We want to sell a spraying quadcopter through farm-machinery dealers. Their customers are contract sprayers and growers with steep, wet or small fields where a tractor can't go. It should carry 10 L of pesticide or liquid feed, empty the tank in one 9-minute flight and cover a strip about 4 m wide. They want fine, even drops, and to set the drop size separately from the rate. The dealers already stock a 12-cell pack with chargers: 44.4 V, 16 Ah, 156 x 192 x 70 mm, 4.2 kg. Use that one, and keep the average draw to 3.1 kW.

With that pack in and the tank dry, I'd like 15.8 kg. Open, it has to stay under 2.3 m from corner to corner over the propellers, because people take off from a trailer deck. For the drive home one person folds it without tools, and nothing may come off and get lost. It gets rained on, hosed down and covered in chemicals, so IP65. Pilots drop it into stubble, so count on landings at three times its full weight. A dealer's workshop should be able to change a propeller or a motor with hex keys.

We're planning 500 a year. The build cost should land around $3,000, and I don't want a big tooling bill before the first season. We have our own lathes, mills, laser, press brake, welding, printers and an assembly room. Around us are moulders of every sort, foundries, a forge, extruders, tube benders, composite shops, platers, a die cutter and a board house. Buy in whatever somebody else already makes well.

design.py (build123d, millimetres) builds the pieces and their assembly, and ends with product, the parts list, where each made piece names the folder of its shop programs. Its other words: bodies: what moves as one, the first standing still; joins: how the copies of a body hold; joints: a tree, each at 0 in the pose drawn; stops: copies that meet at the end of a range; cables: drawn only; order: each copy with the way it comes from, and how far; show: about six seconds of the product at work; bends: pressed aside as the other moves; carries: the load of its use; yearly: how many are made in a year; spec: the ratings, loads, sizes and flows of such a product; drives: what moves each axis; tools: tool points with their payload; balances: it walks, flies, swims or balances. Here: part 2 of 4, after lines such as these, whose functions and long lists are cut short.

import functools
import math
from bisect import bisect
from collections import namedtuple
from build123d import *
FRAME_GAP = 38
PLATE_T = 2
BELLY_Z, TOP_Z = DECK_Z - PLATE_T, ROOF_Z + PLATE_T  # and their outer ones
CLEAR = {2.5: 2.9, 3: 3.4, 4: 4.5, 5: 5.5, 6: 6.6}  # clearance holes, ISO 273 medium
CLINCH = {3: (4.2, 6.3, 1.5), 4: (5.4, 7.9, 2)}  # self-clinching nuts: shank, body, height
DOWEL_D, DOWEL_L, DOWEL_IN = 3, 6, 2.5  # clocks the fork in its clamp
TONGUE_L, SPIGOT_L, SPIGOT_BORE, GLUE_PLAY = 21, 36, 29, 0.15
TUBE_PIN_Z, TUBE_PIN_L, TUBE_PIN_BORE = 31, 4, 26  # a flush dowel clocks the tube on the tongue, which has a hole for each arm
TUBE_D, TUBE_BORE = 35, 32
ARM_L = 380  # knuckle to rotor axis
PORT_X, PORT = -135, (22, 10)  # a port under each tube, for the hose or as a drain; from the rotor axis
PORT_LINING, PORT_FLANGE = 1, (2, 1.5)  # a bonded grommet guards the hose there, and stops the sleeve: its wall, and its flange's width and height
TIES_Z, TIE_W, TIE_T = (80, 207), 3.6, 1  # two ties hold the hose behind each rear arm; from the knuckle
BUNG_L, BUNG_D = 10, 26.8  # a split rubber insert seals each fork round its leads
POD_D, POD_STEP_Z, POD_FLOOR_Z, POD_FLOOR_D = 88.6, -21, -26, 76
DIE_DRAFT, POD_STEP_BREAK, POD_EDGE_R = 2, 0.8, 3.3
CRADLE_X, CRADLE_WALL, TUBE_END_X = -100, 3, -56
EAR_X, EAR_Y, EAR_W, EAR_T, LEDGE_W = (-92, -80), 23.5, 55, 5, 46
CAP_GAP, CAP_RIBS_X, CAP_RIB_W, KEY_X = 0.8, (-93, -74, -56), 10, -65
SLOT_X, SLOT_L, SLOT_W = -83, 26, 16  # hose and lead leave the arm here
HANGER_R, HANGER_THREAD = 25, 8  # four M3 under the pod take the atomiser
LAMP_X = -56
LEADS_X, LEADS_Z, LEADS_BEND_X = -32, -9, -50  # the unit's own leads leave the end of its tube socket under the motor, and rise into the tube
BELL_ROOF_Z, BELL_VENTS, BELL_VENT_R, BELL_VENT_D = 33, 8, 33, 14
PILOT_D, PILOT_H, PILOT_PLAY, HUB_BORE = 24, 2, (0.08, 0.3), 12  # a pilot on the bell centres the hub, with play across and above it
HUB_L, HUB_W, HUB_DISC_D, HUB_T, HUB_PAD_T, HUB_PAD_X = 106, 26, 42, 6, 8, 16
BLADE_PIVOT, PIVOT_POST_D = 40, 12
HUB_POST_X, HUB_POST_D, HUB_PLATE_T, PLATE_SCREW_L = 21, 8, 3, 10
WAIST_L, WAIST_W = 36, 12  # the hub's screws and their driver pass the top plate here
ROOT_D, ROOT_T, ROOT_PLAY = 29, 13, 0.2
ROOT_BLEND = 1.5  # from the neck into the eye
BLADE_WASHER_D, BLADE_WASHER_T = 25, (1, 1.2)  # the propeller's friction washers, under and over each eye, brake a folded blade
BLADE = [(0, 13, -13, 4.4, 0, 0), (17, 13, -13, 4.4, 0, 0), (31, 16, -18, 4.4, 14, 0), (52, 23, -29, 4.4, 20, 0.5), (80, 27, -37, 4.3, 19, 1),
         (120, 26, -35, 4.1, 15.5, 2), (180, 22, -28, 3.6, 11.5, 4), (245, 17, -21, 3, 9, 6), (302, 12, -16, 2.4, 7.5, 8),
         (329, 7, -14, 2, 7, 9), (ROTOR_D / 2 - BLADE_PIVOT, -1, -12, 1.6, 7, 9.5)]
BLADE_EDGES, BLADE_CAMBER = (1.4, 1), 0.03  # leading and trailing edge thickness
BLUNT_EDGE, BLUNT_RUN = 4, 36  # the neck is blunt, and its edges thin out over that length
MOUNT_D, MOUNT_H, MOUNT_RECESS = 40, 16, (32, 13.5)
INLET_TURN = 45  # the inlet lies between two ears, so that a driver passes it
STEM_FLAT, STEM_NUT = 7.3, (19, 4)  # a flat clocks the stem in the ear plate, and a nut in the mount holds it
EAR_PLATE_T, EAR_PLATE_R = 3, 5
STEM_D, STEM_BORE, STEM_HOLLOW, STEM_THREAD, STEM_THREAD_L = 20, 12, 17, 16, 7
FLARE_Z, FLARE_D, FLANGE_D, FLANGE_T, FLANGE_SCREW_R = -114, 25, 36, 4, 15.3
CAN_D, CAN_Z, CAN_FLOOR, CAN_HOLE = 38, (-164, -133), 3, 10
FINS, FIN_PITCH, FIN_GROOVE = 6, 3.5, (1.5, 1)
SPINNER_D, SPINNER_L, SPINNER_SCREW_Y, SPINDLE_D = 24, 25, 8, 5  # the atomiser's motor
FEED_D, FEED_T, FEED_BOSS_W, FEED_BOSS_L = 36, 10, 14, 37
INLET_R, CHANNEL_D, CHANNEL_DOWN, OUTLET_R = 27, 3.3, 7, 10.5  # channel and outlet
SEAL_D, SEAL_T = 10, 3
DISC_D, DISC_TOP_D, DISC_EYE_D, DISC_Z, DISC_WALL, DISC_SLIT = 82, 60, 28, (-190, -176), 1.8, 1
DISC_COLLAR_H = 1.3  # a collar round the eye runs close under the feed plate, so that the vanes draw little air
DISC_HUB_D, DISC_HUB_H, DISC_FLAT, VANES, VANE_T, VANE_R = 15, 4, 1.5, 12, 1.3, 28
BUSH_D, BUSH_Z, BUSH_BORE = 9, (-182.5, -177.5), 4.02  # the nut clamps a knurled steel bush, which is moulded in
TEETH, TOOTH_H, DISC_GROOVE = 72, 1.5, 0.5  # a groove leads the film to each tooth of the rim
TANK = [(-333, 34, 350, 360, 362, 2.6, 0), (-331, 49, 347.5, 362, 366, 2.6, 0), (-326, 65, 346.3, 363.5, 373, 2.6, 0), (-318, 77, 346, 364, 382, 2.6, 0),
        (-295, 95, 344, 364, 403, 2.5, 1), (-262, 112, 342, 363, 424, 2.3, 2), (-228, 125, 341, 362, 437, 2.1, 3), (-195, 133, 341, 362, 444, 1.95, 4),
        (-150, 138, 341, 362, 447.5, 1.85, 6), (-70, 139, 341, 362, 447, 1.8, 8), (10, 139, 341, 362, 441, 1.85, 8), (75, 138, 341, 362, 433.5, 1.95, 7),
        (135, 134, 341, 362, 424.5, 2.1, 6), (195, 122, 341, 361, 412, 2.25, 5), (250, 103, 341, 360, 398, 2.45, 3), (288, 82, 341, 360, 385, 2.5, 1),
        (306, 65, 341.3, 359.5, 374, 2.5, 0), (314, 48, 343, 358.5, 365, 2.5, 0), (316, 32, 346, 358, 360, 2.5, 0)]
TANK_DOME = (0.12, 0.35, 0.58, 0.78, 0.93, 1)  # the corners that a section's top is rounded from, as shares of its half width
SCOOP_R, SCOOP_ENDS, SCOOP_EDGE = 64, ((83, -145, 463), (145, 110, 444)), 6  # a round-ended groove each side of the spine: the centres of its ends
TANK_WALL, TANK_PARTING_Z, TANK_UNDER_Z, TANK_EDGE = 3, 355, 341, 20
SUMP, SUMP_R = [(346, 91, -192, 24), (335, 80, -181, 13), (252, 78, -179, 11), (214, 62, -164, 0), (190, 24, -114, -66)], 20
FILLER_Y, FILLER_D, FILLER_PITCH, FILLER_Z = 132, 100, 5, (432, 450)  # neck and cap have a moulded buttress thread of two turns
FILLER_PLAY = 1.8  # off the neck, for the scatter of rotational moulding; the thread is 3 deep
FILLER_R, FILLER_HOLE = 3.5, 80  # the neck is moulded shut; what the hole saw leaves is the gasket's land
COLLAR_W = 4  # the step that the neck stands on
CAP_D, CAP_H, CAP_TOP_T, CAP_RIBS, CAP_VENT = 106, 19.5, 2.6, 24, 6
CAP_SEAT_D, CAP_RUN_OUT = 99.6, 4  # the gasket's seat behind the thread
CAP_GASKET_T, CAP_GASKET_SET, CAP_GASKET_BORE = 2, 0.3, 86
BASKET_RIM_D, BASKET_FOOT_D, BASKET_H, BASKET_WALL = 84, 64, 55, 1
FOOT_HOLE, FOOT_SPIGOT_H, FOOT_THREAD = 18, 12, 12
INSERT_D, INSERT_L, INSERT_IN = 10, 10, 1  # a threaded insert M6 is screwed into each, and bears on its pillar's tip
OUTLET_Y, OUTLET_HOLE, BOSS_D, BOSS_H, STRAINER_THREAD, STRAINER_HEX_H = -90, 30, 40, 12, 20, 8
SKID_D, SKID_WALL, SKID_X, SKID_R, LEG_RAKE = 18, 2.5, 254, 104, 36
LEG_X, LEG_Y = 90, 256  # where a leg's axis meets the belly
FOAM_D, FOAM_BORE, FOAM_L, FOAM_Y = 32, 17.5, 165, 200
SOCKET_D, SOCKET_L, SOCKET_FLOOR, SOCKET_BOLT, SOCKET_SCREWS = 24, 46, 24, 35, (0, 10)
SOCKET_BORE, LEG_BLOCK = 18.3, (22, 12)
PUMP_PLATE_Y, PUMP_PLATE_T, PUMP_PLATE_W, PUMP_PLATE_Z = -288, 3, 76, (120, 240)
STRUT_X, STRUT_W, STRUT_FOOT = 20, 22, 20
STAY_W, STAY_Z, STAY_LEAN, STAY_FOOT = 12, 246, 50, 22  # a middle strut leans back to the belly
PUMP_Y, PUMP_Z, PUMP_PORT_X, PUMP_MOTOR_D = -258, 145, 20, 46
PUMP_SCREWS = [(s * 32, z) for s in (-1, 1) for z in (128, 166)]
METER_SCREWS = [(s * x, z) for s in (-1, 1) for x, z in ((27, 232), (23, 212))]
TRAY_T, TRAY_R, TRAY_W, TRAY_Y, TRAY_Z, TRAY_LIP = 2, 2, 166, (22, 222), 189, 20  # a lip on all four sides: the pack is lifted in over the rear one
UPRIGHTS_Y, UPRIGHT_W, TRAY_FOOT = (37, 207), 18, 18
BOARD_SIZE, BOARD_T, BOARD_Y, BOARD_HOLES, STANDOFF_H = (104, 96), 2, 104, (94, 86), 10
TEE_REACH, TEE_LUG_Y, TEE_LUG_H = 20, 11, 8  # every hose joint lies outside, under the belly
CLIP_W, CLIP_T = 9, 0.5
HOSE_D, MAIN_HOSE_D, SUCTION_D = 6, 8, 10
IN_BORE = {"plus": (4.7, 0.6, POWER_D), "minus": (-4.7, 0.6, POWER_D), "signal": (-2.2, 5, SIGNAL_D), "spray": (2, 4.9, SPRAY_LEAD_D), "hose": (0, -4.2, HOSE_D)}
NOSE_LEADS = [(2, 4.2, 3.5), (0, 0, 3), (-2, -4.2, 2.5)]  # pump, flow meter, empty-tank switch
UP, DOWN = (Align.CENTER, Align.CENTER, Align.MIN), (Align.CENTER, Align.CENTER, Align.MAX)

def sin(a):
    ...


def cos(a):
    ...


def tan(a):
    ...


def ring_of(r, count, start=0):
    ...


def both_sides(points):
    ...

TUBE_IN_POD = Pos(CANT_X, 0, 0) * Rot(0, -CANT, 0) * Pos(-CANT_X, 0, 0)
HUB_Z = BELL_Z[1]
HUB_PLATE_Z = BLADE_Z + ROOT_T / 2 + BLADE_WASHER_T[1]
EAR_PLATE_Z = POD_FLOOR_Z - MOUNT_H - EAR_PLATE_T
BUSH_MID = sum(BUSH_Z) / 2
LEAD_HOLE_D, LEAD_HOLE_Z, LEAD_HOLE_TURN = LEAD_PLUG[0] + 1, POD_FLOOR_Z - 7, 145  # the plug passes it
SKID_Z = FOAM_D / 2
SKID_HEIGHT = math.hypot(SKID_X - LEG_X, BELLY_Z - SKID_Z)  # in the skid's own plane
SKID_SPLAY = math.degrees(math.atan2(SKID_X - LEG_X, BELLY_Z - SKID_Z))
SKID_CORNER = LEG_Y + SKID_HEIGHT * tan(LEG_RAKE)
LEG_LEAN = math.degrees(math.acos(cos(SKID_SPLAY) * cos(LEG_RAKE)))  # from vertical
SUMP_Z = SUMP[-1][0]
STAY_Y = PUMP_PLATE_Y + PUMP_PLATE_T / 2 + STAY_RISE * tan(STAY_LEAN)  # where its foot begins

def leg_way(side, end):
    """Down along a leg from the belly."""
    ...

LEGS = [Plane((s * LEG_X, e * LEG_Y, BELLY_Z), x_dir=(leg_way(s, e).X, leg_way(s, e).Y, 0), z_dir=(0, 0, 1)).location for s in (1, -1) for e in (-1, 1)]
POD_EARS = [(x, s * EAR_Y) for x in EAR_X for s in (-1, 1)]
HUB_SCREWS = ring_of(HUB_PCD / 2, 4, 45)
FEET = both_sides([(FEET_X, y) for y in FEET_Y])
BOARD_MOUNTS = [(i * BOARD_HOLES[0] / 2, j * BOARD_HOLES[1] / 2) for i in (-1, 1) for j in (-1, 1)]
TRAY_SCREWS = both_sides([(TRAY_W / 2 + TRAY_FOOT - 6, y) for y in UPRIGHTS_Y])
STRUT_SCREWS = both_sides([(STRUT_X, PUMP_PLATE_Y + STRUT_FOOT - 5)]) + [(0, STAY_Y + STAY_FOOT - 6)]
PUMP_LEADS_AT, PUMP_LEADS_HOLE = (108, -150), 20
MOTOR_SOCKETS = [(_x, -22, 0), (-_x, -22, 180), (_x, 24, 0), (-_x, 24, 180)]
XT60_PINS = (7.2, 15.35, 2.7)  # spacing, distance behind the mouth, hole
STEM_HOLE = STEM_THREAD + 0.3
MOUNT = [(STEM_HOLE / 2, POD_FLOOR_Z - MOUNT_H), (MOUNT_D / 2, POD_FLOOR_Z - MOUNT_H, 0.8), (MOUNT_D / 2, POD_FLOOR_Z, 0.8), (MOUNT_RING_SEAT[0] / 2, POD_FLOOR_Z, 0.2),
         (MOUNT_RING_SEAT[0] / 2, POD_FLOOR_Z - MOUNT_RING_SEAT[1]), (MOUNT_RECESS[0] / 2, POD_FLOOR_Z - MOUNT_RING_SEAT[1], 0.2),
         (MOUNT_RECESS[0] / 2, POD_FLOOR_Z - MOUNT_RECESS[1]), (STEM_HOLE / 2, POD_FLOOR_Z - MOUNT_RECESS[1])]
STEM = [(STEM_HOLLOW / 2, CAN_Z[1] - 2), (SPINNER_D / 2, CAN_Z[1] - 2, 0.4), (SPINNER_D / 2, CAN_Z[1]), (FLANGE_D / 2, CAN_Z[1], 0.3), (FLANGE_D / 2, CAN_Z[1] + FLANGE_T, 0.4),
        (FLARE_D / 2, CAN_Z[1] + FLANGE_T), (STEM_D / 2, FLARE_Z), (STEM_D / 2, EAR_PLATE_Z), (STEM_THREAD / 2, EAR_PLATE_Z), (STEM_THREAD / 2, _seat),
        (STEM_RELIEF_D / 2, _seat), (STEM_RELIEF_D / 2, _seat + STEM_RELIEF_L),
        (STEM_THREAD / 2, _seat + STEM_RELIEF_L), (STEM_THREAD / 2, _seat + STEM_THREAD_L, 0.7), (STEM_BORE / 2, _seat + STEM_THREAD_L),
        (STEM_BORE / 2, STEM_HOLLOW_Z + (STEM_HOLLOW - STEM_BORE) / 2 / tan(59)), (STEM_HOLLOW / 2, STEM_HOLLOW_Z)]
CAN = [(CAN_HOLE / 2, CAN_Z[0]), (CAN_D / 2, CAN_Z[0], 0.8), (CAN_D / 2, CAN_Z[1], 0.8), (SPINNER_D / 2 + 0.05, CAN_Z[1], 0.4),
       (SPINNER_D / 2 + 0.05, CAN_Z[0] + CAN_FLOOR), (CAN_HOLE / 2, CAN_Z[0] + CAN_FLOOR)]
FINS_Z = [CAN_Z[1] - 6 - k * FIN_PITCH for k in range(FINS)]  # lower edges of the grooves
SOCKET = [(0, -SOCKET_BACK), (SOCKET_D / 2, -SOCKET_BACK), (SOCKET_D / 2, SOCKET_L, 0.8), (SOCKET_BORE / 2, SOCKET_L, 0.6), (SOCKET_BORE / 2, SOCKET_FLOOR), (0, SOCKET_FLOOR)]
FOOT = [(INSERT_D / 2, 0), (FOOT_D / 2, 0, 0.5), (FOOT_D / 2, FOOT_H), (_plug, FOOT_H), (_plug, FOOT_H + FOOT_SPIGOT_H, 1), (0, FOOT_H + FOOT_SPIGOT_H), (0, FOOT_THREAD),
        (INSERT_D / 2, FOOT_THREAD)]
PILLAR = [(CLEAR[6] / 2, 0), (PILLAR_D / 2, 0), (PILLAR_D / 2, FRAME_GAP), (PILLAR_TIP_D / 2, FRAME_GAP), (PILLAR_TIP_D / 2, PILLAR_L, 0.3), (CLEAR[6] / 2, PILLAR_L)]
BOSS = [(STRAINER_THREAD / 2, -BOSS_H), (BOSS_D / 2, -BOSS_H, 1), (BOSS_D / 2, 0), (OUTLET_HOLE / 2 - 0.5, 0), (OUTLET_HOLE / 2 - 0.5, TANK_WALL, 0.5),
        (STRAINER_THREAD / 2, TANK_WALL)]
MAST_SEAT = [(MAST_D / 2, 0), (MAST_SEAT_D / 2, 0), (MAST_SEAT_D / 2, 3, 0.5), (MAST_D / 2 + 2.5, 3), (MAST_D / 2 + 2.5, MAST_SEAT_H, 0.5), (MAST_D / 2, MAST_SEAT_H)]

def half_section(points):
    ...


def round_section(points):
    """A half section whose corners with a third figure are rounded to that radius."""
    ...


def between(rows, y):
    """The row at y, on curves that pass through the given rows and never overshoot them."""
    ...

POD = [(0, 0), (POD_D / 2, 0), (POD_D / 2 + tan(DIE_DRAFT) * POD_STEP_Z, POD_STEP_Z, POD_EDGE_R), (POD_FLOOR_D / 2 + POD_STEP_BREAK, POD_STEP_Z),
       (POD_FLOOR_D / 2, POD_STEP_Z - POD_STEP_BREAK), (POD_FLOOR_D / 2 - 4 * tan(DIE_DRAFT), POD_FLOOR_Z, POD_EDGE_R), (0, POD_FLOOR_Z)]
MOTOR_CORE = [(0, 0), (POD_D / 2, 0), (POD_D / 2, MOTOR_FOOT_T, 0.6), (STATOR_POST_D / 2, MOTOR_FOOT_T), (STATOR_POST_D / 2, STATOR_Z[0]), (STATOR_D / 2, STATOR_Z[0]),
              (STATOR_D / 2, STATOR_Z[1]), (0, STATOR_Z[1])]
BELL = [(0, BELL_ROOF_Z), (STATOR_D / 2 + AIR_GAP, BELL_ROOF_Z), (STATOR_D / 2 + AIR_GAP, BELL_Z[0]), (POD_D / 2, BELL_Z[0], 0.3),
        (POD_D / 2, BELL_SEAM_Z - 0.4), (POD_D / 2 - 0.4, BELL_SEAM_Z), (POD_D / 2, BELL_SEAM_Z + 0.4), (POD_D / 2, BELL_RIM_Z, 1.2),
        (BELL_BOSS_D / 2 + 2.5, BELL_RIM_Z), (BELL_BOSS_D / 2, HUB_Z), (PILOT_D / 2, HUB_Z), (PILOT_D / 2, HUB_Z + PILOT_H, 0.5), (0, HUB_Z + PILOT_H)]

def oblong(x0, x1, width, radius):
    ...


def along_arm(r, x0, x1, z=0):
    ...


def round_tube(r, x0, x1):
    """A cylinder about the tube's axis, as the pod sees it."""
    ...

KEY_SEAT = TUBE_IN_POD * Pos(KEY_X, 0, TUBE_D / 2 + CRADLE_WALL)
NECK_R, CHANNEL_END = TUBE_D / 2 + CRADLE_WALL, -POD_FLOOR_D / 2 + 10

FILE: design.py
def make_pod_base():
    """The unit's fixed part. Its windings, bearings and potted driver aren't drawn"""
    with BuildPart() as base:
        add(round_tube(NECK_R, CRADLE_X - 2, CHANNEL_END))
        extrude(oblong(CRADLE_X, 0, 4 * NECK_R, 1), amount=POD_FLOOR_Z, taper=DIE_DRAFT, mode=Mode.INTERSECT)
        revolve(round_section(POD), Axis.Z)
        extrude(oblong(EAR_X[0], CHANNEL_END, LEDGE_W, 2), amount=-CRADLE_WALL, taper=DIE_DRAFT)
        extrude(oblong(EAR_X[0] - 5, EAR_X[1] + 5, EAR_W, 4), amount=-EAR_T, taper=DIE_DRAFT)
        add(round_tube(TUBE_D / 2, CRADLE_X - 3, LEADS_X), mode=Mode.SUBTRACT)
        extrude(oblong(SLOT_X - SLOT_L / 2, SLOT_X + SLOT_L / 2, SLOT_W, 5), amount=POD_FLOOR_Z, taper=-DIE_DRAFT, mode=Mode.SUBTRACT)
        revolve(half_section(MOTOR_CORE), Axis.Z)
        with Locations(*POD_EARS):
            Hole(1.5)  # M3
        with Locations((0, 0, POD_FLOOR_Z)), PolarLocations(HANGER_R, 4):
            Cylinder(1.5, HANGER_THREAD, align=UP, mode=Mode.SUBTRACT)  # M3
    return base.part


def cap_hollow():
    """The room for the tube, closed toward the bell."""
    with BuildPart() as room:
        add(round_tube(TUBE_D / 2, CRADLE_X - 30, -POD_D / 2 + 8))
        Cone(POD_D / 2 + 3, POD_D / 2 + 3 + 30 * tan(DIE_DRAFT + 1), 30, align=UP, mode=Mode.SUBTRACT)
    return room.part


def make_clamp_cap():
    with BuildPart() as cap:
        add(round_tube(NECK_R, CRADLE_X - 2, -POD_D / 2 + 8))
        for x in CAP_RIBS_X:
            rib = [(x + s * (CAP_RIB_W / 2 + flare), CAP_GAP + r) for s, flare,
                   r in ((-1, 0.6, NECK_R - 1.5), (1, 0.6, NECK_R - 1.5), (1, 0, NECK_R + 0.4), (-1, 0, NECK_R + 0.4))]
            revolve(TUBE_IN_POD * half_section(rib), Axis((0, 0, CAP_GAP), (1, 0, 0)).located(TUBE_IN_POD))
        extrude(oblong(CRADLE_X, 0, 4 * NECK_R, 1), amount=2 * NECK_R, taper=DIE_DRAFT, mode=Mode.INTERSECT)
        extrude(oblong(EAR_X[0] - 5, EAR_X[1] + 5, EAR_W, 4), amount=EAR_T, taper=DIE_DRAFT)
        split(bisect_by=Plane.XY.offset(CAP_GAP))
        Cone(POD_D / 2 + 1, POD_D / 2 + 1 + 30 * tan(DIE_DRAFT), 30, align=UP, mode=Mode.SUBTRACT)  # clear of the bell
        add(cap_hollow(), mode=Mode.SUBTRACT)
        with Locations(*POD_EARS):
            Hole(CLEAR[3] / 2)
        with Locations(KEY_SEAT):
            Hole(1.5)  # M3: the screw that keys the pod to its tube
    return cap.part


def make_pod_lamp():
    with BuildPart() as lamp:
        with Locations((LAMP_X, 0, -24)):
            Box(20, 24, 14)
        fillet(lamp.edges().filter_by(lambda e: e.center().Z < -18), 4)
        add(along_arm(NECK_R, CRADLE_X, 0), mode=Mode.SUBTRACT)
    return lamp.part


def make_motor_bell():
    """The unit's turning part. Its magnets and shaft aren't drawn"""
    with BuildPart() as bell:
        revolve(half_section(BELL), Axis.Z)
        with Locations(*HUB_SCREWS):
            Hole(2)  # M4
        with PolarLocations(BELL_VENT_R, BELL_VENTS):
            Hole(BELL_VENT_D / 2)
    return bell.part


def hub_outline():
    with BuildSketch() as outline:
        SlotOverall(HUB_L, HUB_W)
        Circle(HUB_DISC_D / 2)
        fillet([v for v in outline.vertices() if abs(v.X) < HUB_DISC_D / 2 and abs(abs(v.Y) - HUB_W / 2) < 0.01], 8)
    return outline.sketch


def make_rotor_hub():
    """Stands on z = 0. The propeller comes assembled: bar, pivots, washers and top plate are drawn as one"""
    top = HUB_PLATE_Z - HUB_Z
    with BuildPart() as hub:
        extrude(hub_outline(), amount=HUB_PAD_T)
        with Locations((0, 0, HUB_T)):
            Box(2 * HUB_PAD_X, HUB_DISC_D, HUB_PAD_T, align=UP, mode=Mode.SUBTRACT)
        with Locations(*both_sides([(BLADE_PIVOT, 0)])):
            Cylinder(PIVOT_POST_D / 2, top, align=UP)
            Cylinder(BLADE_WASHER_D / 2, HUB_PAD_T + BLADE_WASHER_T[0], align=UP)
            with Locations((0, 0, top)):
                Cylinder(BLADE_WASHER_D / 2, BLADE_WASHER_T[1], align=DOWN)
        with Locations(*both_sides([(HUB_POST_X, 0)])):
            Cylinder(HUB_POST_D / 2, top, align=UP)
        with Locations(Location((0, 0, 0), (180, 0, 0))):
            CounterBoreHole(HUB_BORE / 2, (PILOT_D + PILOT_PLAY[0]) / 2, PILOT_H + PILOT_PLAY[1])
        with Locations(*HUB_SCREWS):
            Hole(CLEAR[4] / 2)
        with BuildSketch(Plane.XY.offset(top)):
            SlotOverall(HUB_L, HUB_W)
            with Locations(*[(0, s * HUB_W / 2) for s in (-1, 1)]):
                SlotOverall(WAIST_L, HUB_W - WAIST_W, mode=Mode.SUBTRACT)
        extrude(amount=HUB_PLATE_T)
        with Locations(*[(s * HUB_POST_X, 0, top + HUB_PLATE_T) for s in (-1, 1)]):
            Hole(2, PLATE_SCREW_L + 2)  # M4
    return hub.part


BLADE_KNOTS = [0, 0.08, 0.18, 0.32, 0.5, 0.75, 1]


def blade_line(station, hand, face):
    """Points along a blade section from its leading edge: the back (face 1), the mean line (0) or the face (-1)."""
    x, lead, trail, thick, pitch, rise = station
    points, blunt = [], min(max(1 - (x - BLADE[1][0]) / BLUNT_RUN, 0), 1) ** 2
    for u in (0, 0.05, 0.15, 0.3, 0.5, 0.75, 1):
        y, edge = lead + (trail - lead) * u, BLADE_EDGES[0] + (BLADE_EDGES[1] - BLADE_EDGES[0]) * u
        edge += (BLUNT_EDGE - edge) * blunt
        bulge = (u ** 0.6 * (1 - u)) / (0.375 ** 0.6 * 0.625)
        camber = 4 * BLADE_CAMBER * (lead - trail) * u * (1 - u) * min(pitch / 5, 1)
        points.append(Vector(x, hand * y, rise + y * tan(pitch) + camber + face * (edge + (thick - edge) * bulge) / 2))
    return points


def blade_curve(points):
    return Edge.make_spline(points, parameters=BLADE_KNOTS)


def blade_section(station, hand):
    back, face = blade_line(station, hand, 1), blade_line(station, hand, -1)
    return Wire([blade_curve(back), Edge.make_line(back[-1], face[-1]), blade_curve(face), Edge.make_line(face[0], back[0])])


BLADE_STATIONS = [between(BLADE, a[0] + (b[0] - a[0]) * k / 2) for a, b in zip(BLADE[1:], BLADE[2:]) for k in range(2)] + [BLADE[-1]]


def blade_root(hand):
    """An eye that is blended into a blunt neck."""
    bore, top = (PIVOT_POST_D + ROOT_PLAY) / 2, ROOT_T / 2
    upper = [(bore, top), (ROOT_D / 2 - 0.1, top), (ROOT_D / 2, 0)]
    with BuildPart() as root:
        add(Solid.make_loft([blade_section(station, hand) for station in BLADE[:2]]))
        Cylinder(ROOT_D / 2 - 1, ROOT_T, mode=Mode.SUBTRACT)
        revolve(half_section([*upper, *[(r, -z) for r, z in upper[-2::-1]]]), Axis.Z)
        fillet([edge for edge in root.edges(Select.NEW) if edge.length > BLUNT_EDGE], ROOT_BLEND)
    return root.part


def blade(hand):
    """Pivots about z and points along +x; hand 1 turns anticlockwise from above."""
    with BuildPart() as part:
        add(blade_root(hand))
        add(Solid.make_loft([blade_section(station, hand) for station in BLADE_STATIONS]))
    return part.part


def make_left_blade():
    return blade(1)


def make_right_blade():
    return blade(-1)


# ================================ Atomiser, in the pod's frame
def flatted(d, flat):
    """A circle with a flat toward +x, that far from its centre."""
    with BuildSketch() as outline:
        Circle(d / 2)
        with Locations((flat, 0)):
            Rectangle(d, d, align=(Align.MIN, Align.CENTER), mode=Mode.SUBTRACT)
    return outline.sketch


def make_atomiser_mount():
    with BuildPart() as mount:
        revolve(half_section(MOUNT), Axis.Z)
        with Locations(Plane((0, 0, LEAD_HOLE_Z), z_dir=(cos(LEAD_HOLE_TURN), sin(LEAD_HOLE_TURN), 0))):
            Cylinder(LEAD_HOLE_D / 2, MOUNT_D, align=UP, mode=Mode.SUBTRACT)
    return mount.part


def make_ear_plate():
    with BuildPart() as plate:
        with BuildSketch() as outline:
            Circle(MOUNT_D / 2 - 2)
            for turn in (0, 90):
                SlotCenterToCenter(2 * HANGER_R, 2 * EAR_PLATE_R, rotation=turn)
            fillet([v for v in outline.vertices() if math.hypot(v.X, v.Y) < MOUNT_D / 2 and min(abs(v.X), abs(v.Y)) > 1], 4)
            add(flatted(STEM_HOLE, STEM_FLAT + 0.1), rotation=INLET_TURN, mode=Mode.SUBTRACT)
            with PolarLocations(HANGER_R, 4):
                Circle(CLEAR[3] / 2, mode=Mode.SUBTRACT)
        extrude(amount=EAR_PLATE_T)
    return plate.part


def make_atomiser_stem():
    with BuildPart() as stem:
        revolve(half_section(STEM), Axis.Z)
        with Locations((0, 0, CAN_Z[1] + FLANGE_T)), PolarLocations(FLANGE_SCREW_R, 3):
            Hole(CLEAR[2.5] / 2)
        with Locations((STEM_FLAT, 0, EAR_PLATE_Z)):
            Box(STEM_D, STEM_D, STEM_D, align=(Align.MIN, Align.CENTER, Align.MIN), mode=Mode.SUBTRACT)
    return stem.part


CAN_THREAD = 7


def make_atomiser_can():
    with BuildPart() as can:
        revolve(half_section(CAN), Axis.Z)
        for z in FINS_Z:
            r = CAN_D / 2 - FIN_GROOVE[1]
            revolve(half_section([(r, z), (CAN_D, z), (CAN_D, z + FIN_GROOVE[0]), (r, z + FIN_GROOVE[0])]), Axis.Z, mode=Mode.SUBTRACT)
        with Locations(*[(x, y, CAN_Z[1]) for x, y in ring_of(FLANGE_SCREW_R, 3)]):
            Hole(1.25, CAN_THREAD)  # M2.5
        with Locations(*[(0, s * SPINNER_SCREW_Y, CAN_Z[0] + CAN_FLOOR) for s in (1, -1)]):
            Hole(CLEAR[3] / 2)
    return can.part


PORT_THREAD, PLUG_THREAD, OUTLET_D, SPINDLE_HOLE = 5.5, 5, 1.5, SPINDLE_D + 1  # the outlet meters the flow, so that all four spray alike
CHANNEL_L = FEED_BOSS_L - OUTLET_R + 1.5


def feed_outline():
    with BuildSketch() as outline:
        Circle(FEED_D / 2)
        add(oblong(-FEED_BOSS_L, 0, FEED_BOSS_W, 3))
        fillet([v for v in outline.vertices() if -FEED_D / 2 < v.X < -5], 5)
    return outline.sketch


def make_feed_plate():
    """Stands on z = 0. The inlet on its boss leads through a plugged channel to an outlet over the disc's well."""
    channel_z = FEED_T - CHANNEL_DOWN
    with BuildPart() as plate:
        extrude(feed_outline(), amount=FEED_T)
        with Locations((0, 0, FEED_T)):
            CounterBoreHole(SPINDLE_HOLE / 2, SEAL_D / 2, SEAL_T)
        with Locations((0, SPINNER_SCREW_Y), (0, -SPINNER_SCREW_Y)):
            Hole(CLEAR[3] / 2)
        with Locations((-INLET_R, 0, FEED_T)):
            Hole(2.5, PORT_THREAD)  # M5 port for a push-in fitting
            Hole(2.1, CHANNEL_DOWN)
        with Locations(Location((-FEED_BOSS_L, 0, channel_z), (0, -90, 0))):
            Hole(2, PLUG_THREAD)  # M4
            Hole(CHANNEL_D / 2, CHANNEL_L)
            with Locations((0, 0, -CHANNEL_L)):
                Cone(0, CHANNEL_D / 2, 1, align=DOWN, mode=Mode.SUBTRACT)  # the drill's point
        with Locations((-OUTLET_R, 0, 0)):
            Cylinder(OUTLET_D / 2, channel_z, align=UP, mode=Mode.SUBTRACT)
    return plate.part


def make_disc_bush():
    with BuildPart() as bush:
        with BuildSketch():
            Circle(BUSH_D / 2)
            add(flatted(BUSH_BORE, DISC_FLAT + 0.02), mode=Mode.SUBTRACT)  # the flat that drives it
        extrude(amount=BUSH_Z[1] - BUSH_MID, both=True)
    return bush.part


def make_atomiser_disc():
    """Its origin is the middle of its bush."""
    low, hub_r, rim, roof = DISC_Z[0] - BUSH_MID, DISC_HUB_D / 2, DISC_D / 2 - 1, DISC_Z[1] - DISC_WALL - BUSH_MID
    with BuildPart() as disc:
        revolve(round_section([(BUSH_D / 2, -DISC_HUB_H / 2), (hub_r - DISC_WALL - 0.2, -DISC_HUB_H / 2), (hub_r - DISC_WALL, low), (VANE_R, low), (VANE_R, low + DISC_WALL),
                               (hub_r, low + DISC_WALL, 1), (hub_r - 0.3, DISC_HUB_H / 2, 1), (BUSH_D / 2, DISC_HUB_H / 2)]), Axis.Z)
        with BuildSketch(Plane.XY.offset(low)):
            Polygon(*[point for pair in zip(ring_of(rim, TEETH), ring_of(rim - TOOTH_H, TEETH, 180 / TEETH)) for point in pair], align=None)
            Circle(VANE_R - 1, mode=Mode.SUBTRACT)
        extrude(amount=DISC_WALL)
        with Locations((0, 0, low + DISC_WALL)), PolarLocations((VANE_R + rim) / 2 + 1, TEETH):
            Box(rim - VANE_R, DISC_GROOVE / cos(45), DISC_GROOVE / cos(45), rotation=(45, 0, 0), mode=Mode.SUBTRACT)
        eye = DISC_EYE_D / 2 + DISC_WALL + 0.15
        with BuildSketch(Plane.XY.offset(low + DISC_WALL)):
            with PolarLocations((eye + VANE_R) / 2, VANES):
                Rectangle(VANE_R - eye, VANE_T)
        extrude(amount=roof - low - DISC_WALL, taper=0.6)
    return disc.part


def make_disc_cover():
    top, lip, eye, rim = DISC_Z[1], DISC_Z[0] + DISC_WALL + DISC_SLIT, DISC_EYE_D / 2, DISC_D / 2
    with BuildPart() as cover:
        revolve(round_section([(eye, top + DISC_COLLAR_H), (eye + DISC_WALL - 0.8, top + DISC_COLLAR_H), (eye + DISC_WALL - 0.6, top, 0.5),
                               (DISC_TOP_D / 2 + 1, top, 3), (rim, lip + 1), (rim, lip), (rim - 1.6, lip), (DISC_TOP_D / 2 + 0.2, top - DISC_WALL, 1.2),
                               (eye + DISC_WALL, top - DISC_WALL), (eye + DISC_WALL - 0.2, top - DISC_WALL - 1.5), (eye + 0.1, top - DISC_WALL - 1.5)]), Axis.Z)
    return cover.part

# ================================ Tank
def dome(y, x):
    """The height of the tank's top, before its corners are rounded."""
    _, half, _, rim, crown, full, _ = between(TANK, y)
    corners = [(half * u, rim + (crown - rim) * (1 - u ** full)) for u in TANK_DOME]
    k = min(max(bisect(corners, (x,)), 1), len(corners) - 1)
    (x0, z0), (x1, z1) = corners[k - 1:k + 1]
    return z0 + (z1 - z0) * (x - x0) / (x1 - x0)


def hull_corners(y, wall):
    """The polygon that the tank's section at y is rounded from, anticlockwise from the left of its underside; drawn in where a sloping wall takes more room."""
    near = [(y + wall * sin(a), wall * (1 - cos(a))) for a in range(-90, 91, 10)]
    half, under = min(between(TANK, at)[1] + spare for at, spare in near), max(between(TANK, at)[2] - spare for at, spare in near)
    top = [(half * u, min(dome(at, half * u) + spare for at, spare in near)) for u in TANK_DOME[::-1]]
    tuck = between(TANK, y)[-1]
    left = [(half - tuck - TANK_EDGE, under), (half - tuck, under), (half, TANK_PARTING_Z), *top]
    return [Vector(x, y, z) for x, z in (*left, *[(-x, z) for x, z in left[::-1]])]


def hull_section(y, wall):
    outer, corners = hull_corners(y, wall), []
    for k, corner in enumerate(outer):
        a, b = (Vector(leg.Z, 0, -leg.X).normalized() for leg in (corner - outer[k - 1], outer[(k + 1) % len(outer)] - corner))
        corners.append(corner - (a + b) * wall / (1 + a.dot(b)))
    points = [(corners[-1] + corners[0]) / 2]
    for before, corner, after in zip([corners[-1], *corners], corners, [*corners[1:], corners[0]]):
        points += [(before + corner * 6 + after) / 8, (corner + after) / 2]
    points = points[2:-2]  # the underside between them is flat
    way = Vector(TANK_EDGE / 2, 0, 0)
    shell = Edge.make_spline(points, [way, way], parameters=list(range(len(points))), scale=False)
    return Wire([shell, Edge.make_line(points[-1], points[0])])


def hull(wall, count=30):
    y0, y1, ends = TANK[0][0] + wall, TANK[-1][0] - wall, [0, 0.6, 1.6, 3.2, 6, 10, 16, 24]  # closer together at nose and tail
    middle = [y0 + 36 + (y1 - y0 - 72) * k / count for k in range(count + 1)]
    return Solid.make_loft([hull_section(y, wall) for y in (*[y0 + e for e in ends], *middle, *[y1 - e for e in ends[::-1]])])


def sump(wall):
    with BuildPart() as part:
        for k, (z, *sides) in enumerate(SUMP):
            above, below = SUMP[max(k - 1, 0)], SUMP[min(k + 1, len(SUMP) - 1)]
            leans = [math.atan2(a[1] - b[1], a[0] - b[0]) if a != b else math.pi / 2 * bool(k) for a, b in ((above, SUMP[k]), (SUMP[k], below))]
            mean, mitre = sum(leans) / 2, wall / math.cos((leans[1] - leans[0]) / 2)
            inset = mitre * math.cos(mean)
            with BuildSketch(Plane.XY.offset(z + mitre * math.sin(mean))):
                with Locations((0, (sides[1] + sides[2]) / 2)):
                    RectangleRounded(2 * (sides[0] - inset), sides[2] - sides[1] - 2 * inset, SUMP_R - inset)
        loft(ruled=True)
    return part.part


def scoop(side, wall):
    front, rear = (Vector(side * x, y, z) for x, y, z in SCOOP_ENDS)
    r, length = SCOOP_R + wall, (rear - front).length
    with BuildPart() as groove:
        with BuildSketch(Plane((front + rear) / 2, x_dir=rear - front, z_dir=(rear - front).cross(Vector(0, 0, 1)))):
            SlotCenterToCenter(length, 2 * r)
            split(bisect_by=Plane.XZ, keep=Keep.BOTTOM)
        revolve(axis=Axis(front, rear - front))
    return groove.part


@functools.cache
def tank_body(wall):
    """The tank's outside (wall 0), or the room in it."""
    r, top, low = (FILLER_D - FILLER_PLAY) / 2 - wall, FILLER_Z[1] - wall, FILLER_Z[0] - 40
    step = FILLER_Z[0] - wall * tan(22.5)
    neck = [(0, low), (r + COLLAR_W, low), (r + COLLAR_W, step - COLLAR_W, FILLER_R - wall), (r, step, 2 + wall), (r, top, FILLER_R - wall), (0, top)]
    with BuildPart() as body:
        add(hull(wall))
        add([scoop(side, wall) for side in (1, -1)], mode=Mode.SUBTRACT)
        fillet(body.edges(Select.NEW), SCOOP_EDGE - wall)
        add(sump(wall))
        revolve(Pos(0, FILLER_Y) * round_section(neck), Axis((0, FILLER_Y, 0), (0, 0, 1)))
    return body.part


def make_tank():
    with BuildPart() as tank:
        add(tank_body(0))
        add(tank_body(TANK_WALL), mode=Mode.SUBTRACT)
        for at, d in (((0, OUTLET_Y, SUMP_Z), OUTLET_HOLE), ((0, FILLER_Y, FILLER_Z[1]), FILLER_HOLE), *[((x, y, TANK_UNDER_Z), FOOT_HOLE) for x, y in FEET]):
            with Locations(at):
                Cylinder(d / 2, 3 * TANK_WALL, mode=Mode.SUBTRACT)
    return tank.part


def make_filler_cap():
    """Its ceiling is z = 0."""
    r, low = CAP_D / 2, CAP_TOP_T - CAP_H
    with BuildPart() as cap:
        revolve(round_section([(CAP_VENT / 2, 0), (CAP_SEAT_D / 2, 0), (FILLER_D / 2, -CAP_RUN_OUT), (FILLER_D / 2 + 0.15, low), (r, low), (r - 0.35, CAP_TOP_T, 2.5),
                               (CAP_VENT / 2, CAP_TOP_T)]), Axis.Z)
        with Locations((0, 0, low)), PolarLocations(r - 0.5, CAP_RIBS):
            Cone(1.7, 1.1, -low - 0.5, align=UP)  # grip ribs
    return cap.part


def make_cap_gasket():
    with BuildPart() as gasket:
        Cylinder(CAP_SEAT_D / 2 + 0.15, CAP_GASKET_T, align=UP)  # it wedges in the cap
        Hole(CAP_GASKET_BORE / 2)
    return gasket.part


def turned(section):
    with BuildPart() as part:
        revolve(half_section(section), Axis.Z)
    return part.part


def make_tank_foot():
    return turned(FOOT)


def make_tank_pillar():
    return turned(PILLAR)


def make_outlet_boss():
    return turned(BOSS)


def make_mast_seat():
    return turned(MAST_SEAT)


# ================================ Skids
SKID_END = Vector(LEG_Y + SOCKET_FLOOR * sin(LEG_RAKE), SKID_HEIGHT - SOCKET_FLOOR * cos(LEG_RAKE))
SKIDS = [Plane((s * SKID_X, 0, SKID_Z), x_dir=(0, s, 0), z_dir=(s * cos(SKID_SPLAY), 0, sin(SKID_SPLAY))) for s in (1, -1)]
# The bolts lie level, across each leg
SKID_HOLES = [(SKIDS[0].to_local_coords(leg.position + leg_way(1, e) * SOCKET_BOLT), SKIDS[0].to_local_coords(SKIDS[0].origin + Plane(leg).y_dir))
              for leg, e in zip(LEGS, (-1, 1))]


def make_skid():
    """Lies flat: the runner along x, the legs rising toward +y."""
    with BuildPart() as skid:
        with BuildLine() as path:
            FilletPolyline((-SKID_END.X, SKID_END.Y), (-SKID_CORNER, 0), (SKID_CORNER, 0), (SKID_END.X, SKID_END.Y), radius=SKID_R)
        with BuildSketch(Plane(path.wire() @ 0, z_dir=path.wire() % 0)):
            Circle(SKID_D / 2)
            Circle(SKID_D / 2 - SKID_WALL, mode=Mode.SUBTRACT)
        sweep()
        with Locations(*[Plane(at, z_dir=way) for at, way in SKID_HOLES]):
            Cylinder(CLEAR[4] / 2, 2 * SKID_D, mode=Mode.SUBTRACT)
    return skid.part


def make_skid_foam():
    with BuildPart() as foam:
        Cylinder(FOAM_D / 2, FOAM_L)
        Hole(FOAM_BORE / 2)  # it grips the runner
    return foam.part


SOCKET_SEAT = Location((0, 0, 0), (0, 180 - LEG_LEAN, 0))  # from the leg's frame at the belly to the socket's own
SOCKET_THREAD = 9.5


def make_leg_socket():
    """z runs down the leg from the belly, which its slanted face lies against."""
    seat = Plane(SOCKET_SEAT.inverse())
    with BuildPart() as socket:
        revolve(half_section(SOCKET), Axis.Z)
        split(bisect_by=seat, keep=Keep.BOTTOM)
        with Locations(seat), Locations(*[(x, 0) for x in SOCKET_SCREWS]):
            Hole(2.5, SOCKET_THREAD)  # M5
        with Locations(Location((0, 0, SOCKET_BOLT), (90, 0, 0))):
            Hole(CLEAR[4] / 2)
    return socket.part


def make_leg_block():
    """Ties a leg's socket to both plates."""
    with BuildPart() as block:
        with Locations((sum(SOCKET_SCREWS) / 2, 0)):
            Box(*LEG_BLOCK, FRAME_GAP, align=UP)
        with Locations(*[(x, 0) for x in SOCKET_SCREWS]):
            Hole(CLEAR[5] / 2)
    return block.part


# ================================ Bent sheet
def bent_section(points, thickness, radius):
    """The edge of a bent strip; points run along its middle and end square to x or y."""
    with BuildSketch() as section:
        with BuildLine() as middle:
            FilletPolyline(*points, radius=radius + thickness / 2)
        trace(middle.wire(), line_width=thickness)
    return section.sketch


def pump_plate_face(top):
    """The plate seen from the front, with its struts up to top."""
    low, high = PUMP_PLATE_Z
    with BuildSketch() as face:
        with Locations((0, (low + high) / 2)):
            RectangleRounded(PUMP_PLATE_W, high - low, 6)
        with Locations(*both_sides([(STRUT_X, (high + top) / 2)])):
            Rectangle(STRUT_W, top - high)
        for z, size in ((188, (32, 26)), (PUMP_Z, (50, 30))):  # the window, and the opening for the pump's valve cover
            with Locations((0, z)):
                RectangleRounded(*size, 2, mode=Mode.SUBTRACT)
        with Locations(*both_sides([(10, 229), (10, 208)])):
            SlotOverall(10, 3.5, mode=Mode.SUBTRACT)  # for cable ties
        with Locations(*both_sides([(24, 188)])):
            SlotOverall(12, 3.5, rotation=90, mode=Mode.SUBTRACT)
        with Locations(*PUMP_SCREWS, *METER_SCREWS):
            Circle(CLEAR[3] / 2, mode=Mode.SUBTRACT)
    return face.sketch


def make_pump_plate():
    t = PUMP_PLATE_T
    with BuildPart() as plate:
        extrude(Plane.XZ.offset(-PUMP_PLATE_Y) * pump_plate_face(BELLY_Z - 2 * t), amount=t, dir=(0, 1, 0))
        foot = bent_section([(PUMP_PLATE_Y + t / 2, BELLY_Z - 3 * t), (PUMP_PLATE_Y + t / 2, BELLY_Z - t / 2), (PUMP_PLATE_Y + STRUT_FOOT, BELLY_Z - t / 2)], t, t)
        for s in (-1, 1):
            extrude(Plane.YZ.offset(s * STRUT_X) * foot, amount=STRUT_W / 2, both=True)
        stay = [(PUMP_PLATE_Y + t / 2, PUMP_PLATE_Z[1] - t), (PUMP_PLATE_Y + t / 2, STAY_Z), (STAY_Y, BELLY_Z - t / 2), (STAY_Y + STAY_FOOT, BELLY_Z - t / 2)]
        extrude(Plane.YZ * bent_section(stay, t, t), amount=STAY_W / 2, both=True)
        with Locations(*[(x, y, BELLY_Z) for x, y in STRUT_SCREWS]):
            Hole(CLEAR[4] / 2, t)
    return plate.part


TRAY_FRONT_W, TRAY_WINDOW, TRAY_WINDOWS = TRAY_W - 16, (50, 80, 8), [(s * 38, y) for s in (-1, 1) for y in (76, 168)]


def make_battery_tray():
    t, x, z = TRAY_T, (TRAY_W - TRAY_T) / 2, TRAY_Z + TRAY_T / 2
    y0, y1 = TRAY_Y[0] + 2 * t + TRAY_R, TRAY_Y[1] - 2 * t - TRAY_R
    side = [(TRAY_W / 2 + TRAY_FOOT, BELLY_Z - t / 2), (x, BELLY_Z - t / 2), (x, z)]
    with BuildPart() as tray:
        extrude(Plane.XZ.offset(-y0) * bent_section([(x, TRAY_Z + TRAY_LIP), (x, z), (-x, z), (-x, TRAY_Z + TRAY_LIP)], t, TRAY_R), amount=y1 - y0, dir=(0, 1, 0))
        for y in UPRIGHTS_Y:
            extrude(Plane.XZ.offset(-y) * bent_section([*side, *[(-a, b) for a, b in side[::-1]]], t, TRAY_R), amount=UPRIGHT_W / 2, both=True)
        for lip, root in ((TRAY_Y[0] + t / 2, y0 + t), (TRAY_Y[1] - t / 2, y1 - t)):
            extrude(Plane.YZ * bent_section([(lip, TRAY_Z + TRAY_LIP), (lip, z), (root, z)], t, TRAY_R), amount=TRAY_FRONT_W / 2, both=True)
        with BuildSketch(Plane.XY.offset(TRAY_Z)):
            with Locations(*TRAY_WINDOWS):
                RectangleRounded(*TRAY_WINDOW)
        extrude(amount=t, mode=Mode.SUBTRACT)
        with Locations(*[(a, b, BELLY_Z) for a, b in TRAY_SCREWS]):
            Hole(CLEAR[4] / 2, t)
    return tray.part


def make_distribution_board():
    with BuildPart() as board:
        with BuildSketch():
            RectangleRounded(*BOARD_SIZE, 3)
            with Locations(*BOARD_MOUNTS):
                Circle(1.6, mode=Mode.SUBTRACT)
            with Locations(*[Location((x, y), heading) for x, y, heading in MOTOR_SOCKETS]), Locations(*[(-XT60_PINS[1], s * XT60_PINS[0] / 2) for s in (-1, 1)]):
                Circle(XT60_PINS[2] / 2, mode=Mode.SUBTRACT)
        extrude(amount=BOARD_T)
    return board.part


# ================================ Standard parts
CAP_HEADS = {2.5: 4.5, 3: 5.5, 4: 7, 5: 8.5, 6: 10}  # ISO 4762
BUTTON_HEADS = {3: (5.7, 1.65), 4: (7.6, 2.2), 5: (9.5, 2.75), 6: (10.5, 3.3)}  # ISO 7380
G_QUARTER, G_EIGHTH = (13.16, 1.337), (9.73, 0.907)  # G1/4 and G1/8 pipe threads
SMA_PITCH = 0.706  # 1/4-36


def screw(head, top, d, length, key):
    with BuildPart() as part:
        revolve(half_section([(0, -length), (d / 2, -length, 0.12 * d), (d / 2, 0), *head, (0, top)]), Axis.Z)
        with BuildSketch(Plane.XY.offset(top)):
            RegularPolygon(key / 2, 6, major_radius=False)
        extrude(amount=-0.55 * top, mode=Mode.SUBTRACT)
    return part.part


@functools.cache
def make_cap_screw(d, length):
    return screw([(CAP_HEADS[d] / 2, 0), (CAP_HEADS[d] / 2, d, 0.08 * d)], d, d, length, 0.8 * d)


@functools.cache
def make_button_screw(d, length):
    across, high = BUTTON_HEADS[d]
    return screw([(across / 2, 0), (across / 2, 0.2 * high), (0.39 * across, 0.65 * high), (0.23 * across, high)], high, d, length, 0.6 * d)


def ring(bore, outside, high, z=0, edge=0.15):
    return turned([(bore / 2, z, edge), (outside / 2, z, edge), (outside / 2, z + high, edge), (bore / 2, z + high, edge)])


def make_pin(d, length):
    return turned([(0, 0), (d / 2, 0, 0.1 * d), (d / 2, length, 0.1 * d), (0, length)])


def make_o_ring(bore, cord):
    return Torus((bore + cord) / 2, cord / 2)


def make_threaded_rod(d, length):
    return turned([(0, -length), (d / 2, -length, 0.1 * d), (d / 2, 0, 0.1 * d), (0, 0)])


def make_hexagon(flats, d, high, collar=0):
    """A nut or a standoff; the collar is a lock nut's insert."""
    with BuildPart() as nut:
        with BuildSketch():
            RegularPolygon(flats / 2, 6, major_radius=False)
        extrude(amount=high)
        Cylinder(0.46 * flats, high + collar, align=UP)
        Hole(d / 2)
    return nut.part


def make_clinch_nut(d):
    shank, body, high = CLINCH[d]
    return turned([(d / 2, -0.9), (shank / 2, -0.9), (shank / 2, 0), (body / 2, 0), (body / 2, high), (d / 2, high)])


def make_tank_insert():
    """Its face lies on z = 0."""
    return ring(6, INSERT_D, INSERT_L, edge=0.4)


def make_hose_tie():
    """Round an arm's tube and the hose that lies on its +x side."""
    def outline(grow):
        with BuildSketch() as both:
            with BuildLine():
                big, small, apart = TUBE_D / 2 + grow, HOSE_D / 2 + grow, (TUBE_D + HOSE_D) / 2
                a = math.degrees(math.acos((big - small) / apart))
                back, front = CenterArc((0, 0), big, a, 360 - 2 * a), CenterArc((apart, 0), small, -a, 2 * a)
                Line(back @ 1, front @ 0)
                Line(front @ 1, back @ 0)
            make_face()
        return both.sketch

    with BuildPart() as tie:
        extrude(outline(TIE_T), amount=TIE_W / 2, both=True)
        with Locations((0, TUBE_D / 2 + 2)):
            Box(6, 4, TIE_W)  # its head
        extrude(outline(0), amount=TIE_W / 2, both=True, mode=Mode.SUBTRACT)
    return tie.part


def make_hose_clip():
    """A P-clip; its screw stands at the origin, the hose runs along x."""
    r = HOSE_D / 2 + CLIP_T
    with BuildPart() as clip:
        with Locations((0, -CLIP_W / 2)):
            Box(CLIP_W, TEE_LUG_Y + CLIP_W / 2, 2 * CLIP_T, align=(Align.CENTER, Align.MIN, Align.MAX))
        with Locations(Location((0, TEE_LUG_Y, -r - 0.1), (0, 90, 0))):
            Cylinder(r, CLIP_W)
            Hole(HOSE_D / 2)
        Hole(CLEAR[4] / 2)
    return clip.part


# ================================ Bought units: arms and atomisers
def port_outline(grow=0):
    with BuildSketch() as slot:
        with Locations((PORT_X, 0)):
            SlotOverall(PORT[0] + 2 * grow, PORT[1] + 2 * grow)
    return slot.sketch


def make_port_grommet():
    wide, high = PORT_FLANGE
    with BuildPart() as grommet:
        extrude(port_outline(wide), amount=-TUBE_D)
        add(along_arm(TUBE_D / 2, -ARM_L, 0), mode=Mode.SUBTRACT)
        extrude(port_outline(), amount=-TUBE_D)
        add(along_arm(TUBE_D / 2 + high, -ARM_L, 0), mode=Mode.INTERSECT)
        add(along_arm(TUBE_BORE / 2, -ARM_L, 0), mode=Mode.SUBTRACT)
        extrude(port_outline(-PORT_LINING), amount=-TUBE_D, mode=Mode.SUBTRACT)
    return grommet.part


def make_arm_tube():
    with BuildPart() as tube:
        add(along_arm(TUBE_D / 2, TONGUE_L - ARM_L, TUBE_END_X))
        add(along_arm(TUBE_BORE / 2, TONGUE_L - ARM_L, TUBE_END_X), mode=Mode.SUBTRACT)
        extrude(oblong(SLOT_X - SLOT_L / 2, SLOT_X + SLOT_L / 2, SLOT_W, 5), amount=-TUBE_D, mode=Mode.SUBTRACT)
        extrude(port_outline(), amount=-TUBE_D, mode=Mode.SUBTRACT)
        with Locations((KEY_X, 0)):
            Cylinder(1.6, TUBE_D, align=UP, mode=Mode.SUBTRACT)
        with Locations((TUBE_PIN_Z - ARM_L, 0)):
            Cylinder(DOWEL_D / 2 + 0.025, TUBE_D, align=DOWN, mode=Mode.SUBTRACT)
    return tube.part


def make_round_plug(d, length, pin_d, pin_l):
    """Its shoulder lies on z = 0, its pin below."""
    return turned([(0, -pin_l), (pin_d / 2, -pin_l, 0.4), (pin_d / 2, 0), (d / 2, 0), (d / 2, length, d / 6), (0, length)])


SPINNER_Z, SPINNER_THREAD = CAN_Z[0] + CAN_FLOOR, 4


def make_spinner_case():
    z, shaft = SPINNER_Z, SPINDLE_D / 2 + 0.03
    with BuildPart() as case:
        revolve(half_section([(shaft, z), (SPINNER_D / 2, z, 0.5), (SPINNER_D / 2, z + SPINNER_L, 0.5), (0, z + SPINNER_L), (0, z + SPINNER_L - 3), (6, z + SPINNER_L - 3),
                              (6, z + 5), (shaft, z + 5)]), Axis.Z)
        with Locations((0, SPINNER_SCREW_Y, z), (0, -SPINNER_SCREW_Y, z)):
            Cylinder(1.5, SPINNER_THREAD, align=UP, mode=Mode.SUBTRACT)
    return case.part


SPINDLE_END = BUSH_Z[0] - 6.5


def make_spinner_rotor():
    z = SPINNER_Z
    with BuildPart() as rotor:
        revolve(half_section([(0, SPINDLE_END), (2, SPINDLE_END, 0.4), (2, BUSH_Z[1]), (SPINDLE_D / 2, BUSH_Z[1]), (SPINDLE_D / 2, z + 5.1), (5.7, z + 5.1),
                              (5.7, z + SPINNER_L - 3.1), (0, z + SPINNER_L - 3.1)]), Axis.Z)
        with Locations((DISC_FLAT, 0, SPINDLE_END)):
            Box(2, 4, BUSH_Z[1] - SPINDLE_END, align=(Align.MIN, Align.CENTER, Align.MIN), mode=Mode.SUBTRACT)
    return rotor.part


def make_round_socket(d, length, pin_d, pin_l):
    """Its mouth lies on z = 0, its body below."""
    return turned([(0, -length), (d / 2, -length, d / 6), (d / 2, 0, 0.4), (pin_d / 2, 0), (pin_d / 2, -pin_l), (0, -pin_l)])


FITTING_H, FITTING_THREAD = 16.5, 4


def push_in_fitting(thread_d, hose):
    """Straight; its hexagon seats on z = 0."""
    r, collar = hose / 2 + 2.9, hose / 2 + 0.95
    with BuildPart() as body:
        revolve(half_section([(0, -FITTING_THREAD), (thread_d / 2, -FITTING_THREAD, 0.5), (thread_d / 2, 0), (r, 0), (r, FITTING_H, 0.6), (collar, FITTING_H),
                              (collar, FITTING_H + 1.1),
                              (r - 0.9, FITTING_H + 1.1), (r - 0.9, FITTING_H + 2.5, 0.3), (0, FITTING_H + 2.5)]), Axis.Z)
        with BuildSketch():
            RegularPolygon(r + 0.1, 6, major_radius=False, rotation=30)
        extrude(amount=4)
        with Locations((0, 0, FITTING_H + 2.5)):
            CounterBoreHole(thread_d / 4, hose / 2 + 0.1, 17)
    return body.part


def make_inlet_fitting():
    return push_in_fitting(5, HOSE_D)


def make_outlet_fitting():
    return push_in_fitting(G_EIGHTH[0], MAIN_HOSE_D)


def make_grommet(hole, bore, panel, lip=0, squeeze=0.03):
    """Its flange lies on z = 0; with a lip it snaps behind the panel."""
    r, flange = hole / 2 + squeeze, hole / 2 + 1 + lip
    inner = [(r + lip, -panel), (r, -panel - 1.5), (bore / 2, -panel - 1.5)] if lip else [(bore / 2, -panel)]
    return turned([(bore / 2, 1.5, 0.4), (flange, 1.5, 0.4), (flange, 0), (r, 0), (r, -panel), *inner])


def sealed_round(blank, leads):
    """A rubber insert with a hole for each lead: x, y and diameter."""
    with BuildPart() as insert:
        add(blank)
        for x, y, d in leads:
            with Locations((x, y)):
                Hole(d / 2)
    return insert.part


def make_bung(front):
    """z runs out along the arm, y up."""
    return sealed_round(make_pin(BUNG_D, BUNG_L), [lead for name, lead in IN_BORE.items() if front or name != "hose"])


def make_belly_grommet():
    r = PUMP_LEADS_HOLE / 2 + 0.03
    blank = turned([(0, -1.5), (r + 1.8, -1.5, 0.6), (r + 1.8, 0), (r, 0), (r, PLATE_T), (r + 0.8, PLATE_T), (r, PLATE_T + 1.5), (0, PLATE_T + 1.5)])
    return sealed_round(blank, NOSE_LEADS)


def make_duckbill(hole, t):
    """Passes air or water toward -z only: air into the tank, water out of the frame."""
    r = hole / 2 + 0.03
    return turned([(1.5, 1), (r + 2, 1, 0.4), (r + 2, 0), (r, 0), (r, -t), (r + 0.8, -t), (r, -t - 1.5), (1.3, -t - 8), (0.4, -t - 8), (1.5, -t)])


# ================================ Bought units: spray circuit
ELBOW_HEX_H, ELBOW_D, ELBOW_AXIS, ELBOW_REACH, ELBOW_THREAD, ELBOW_BORE = 5.5, 18, 16.5, 27, 7, 7  # push-in elbow G1/4 for 10 mm hose
OUTWARD = (0, 90, 0)


def make_elbow():
    """Its hexagon seats on z = 0; the hose comes from +x."""
    r = SUCTION_D / 2
    with BuildPart() as body:
        with BuildSketch():
            RegularPolygon(8, 6, major_radius=False)
        extrude(amount=ELBOW_HEX_H)
        Cylinder(G_QUARTER[0] / 2, ELBOW_THREAD, align=DOWN)
        Cylinder(ELBOW_D / 2 - 1.5, ELBOW_AXIS, align=UP)
        with Locations(Location((0, 0, ELBOW_AXIS), OUTWARD)):
            add(turned([(0, -ELBOW_D / 2), (ELBOW_D / 2, -ELBOW_D / 2, 3.5), (ELBOW_D / 2, ELBOW_REACH - 3, 0.6), (0, ELBOW_REACH - 3)]))
            add(turned([(0, -4), (ELBOW_BORE / 2 + 0.3, -4), (ELBOW_BORE / 2 + 0.3, 6), (r + 0.1, 6), (r + 0.1, ELBOW_REACH - 8), (r + 1.6, ELBOW_REACH - 8),
                        (r + 1.6, ELBOW_REACH - 6),
                        (r + 1, ELBOW_REACH - 6), (r + 1, ELBOW_REACH), (0, ELBOW_REACH)]), mode=Mode.SUBTRACT)
        with Locations((0, 0, ELBOW_AXIS)):
            Hole(ELBOW_BORE / 2, ELBOW_AXIS + ELBOW_THREAD)
    return body.part


def make_elbow_collar():
    r = SUCTION_D / 2
    with BuildPart() as collar:
        with Locations(Location((ELBOW_REACH, 0, ELBOW_AXIS), OUTWARD)):
            add(turned([(r + 0.1, -7.9), (r + 1.55, -7.9), (r + 1.55, -6), (r + 0.95, -6), (r + 0.95, -3), (r + 3, -3), (r + 3, 0, 0.3), (r + 0.1, 0)]))
    return collar.part


def make_filler_basket():
    """Its rim lies on z = 0. The gauze in its windows isn't drawn"""
    r, foot, t = FILLER_HOLE / 2 - 0.5, BASKET_FOOT_D / 2, BASKET_WALL
    with BuildPart() as basket:
        revolve(half_section([(0, -BASKET_H), (foot, -BASKET_H), (r, -TANK_WALL), (r, 0), (BASKET_RIM_D / 2, 0), (BASKET_RIM_D / 2, t), (r - t, t), (r - t, -TANK_WALL),
                              (foot - t, t - BASKET_H), (0, t - BASKET_H)]), Axis.Z)
        with Locations((0, 0, -BASKET_H / 2 - 2)), PolarLocations(r, 8):
            Box(20, 20, BASKET_H - 10, mode=Mode.SUBTRACT)
    return basket.part


def make_strainer():
    """Screws up into the outlet boss; its hexagon seats on z = 0. The 0.3 mm gauze sleeve on its cage isn't drawn"""
    with BuildPart() as strainer:
        with BuildSketch():
            RegularPolygon(13, 6, major_radius=False)
        extrude(amount=-STRAINER_HEX_H)
        revolve(half_section([(0, 0), (STRAINER_THREAD / 2, 0), (STRAINER_THREAD / 2, BOSS_H - 1), (8.5, BOSS_H - 1), (7, 38, 1), (0, 38)]), Axis.Z)
        with Locations((0, 0, -STRAINER_HEX_H)):
            Cylinder(G_QUARTER[0] / 2, ELBOW_THREAD + 2, align=UP, mode=Mode.SUBTRACT)
            Cylinder(5, 43, align=UP, mode=Mode.SUBTRACT)
        with Locations((0, 0, 25)), PolarLocations(7, 6):
            Box(8, 4, 18, mode=Mode.SUBTRACT)
    return strainer.part


FOOT_T = 8  # of the pump's and the flow meter's mounting feet
PLATE_BACK = PUMP_PLATE_Y + PUMP_PLATE_T


def valve_cover(back):
    """What stands through the plate: the pressure switch, its flange, and the valve chamber with its two galleries."""
    with BuildPart() as cover:
        with BuildSketch(Plane.XZ.offset(-back)):
            RectangleRounded(48, 28, 9)
        extrude(amount=PUMP_PLATE_T + 2)
        for x0, x1, high, proud in ((-23, -9, 21, 13), (-9, -5, 26, 14), (-5, 9, 22, 12)):
            with BuildSketch(Plane.YZ.offset(x0)):
                with Locations((back - proud / 2, 0)):
                    RectangleRounded(proud, high, 5)
            extrude(amount=x1 - x0)
        with Locations(*[Location((6, back - 5.5, s * 4), (0, 90 - s * 15, 0)) for s in (-1, 1)]):
            add(turned([(0, 0), (4.5, 0), (4.5, 15, 2), (0, 15)]))
    return cover.part
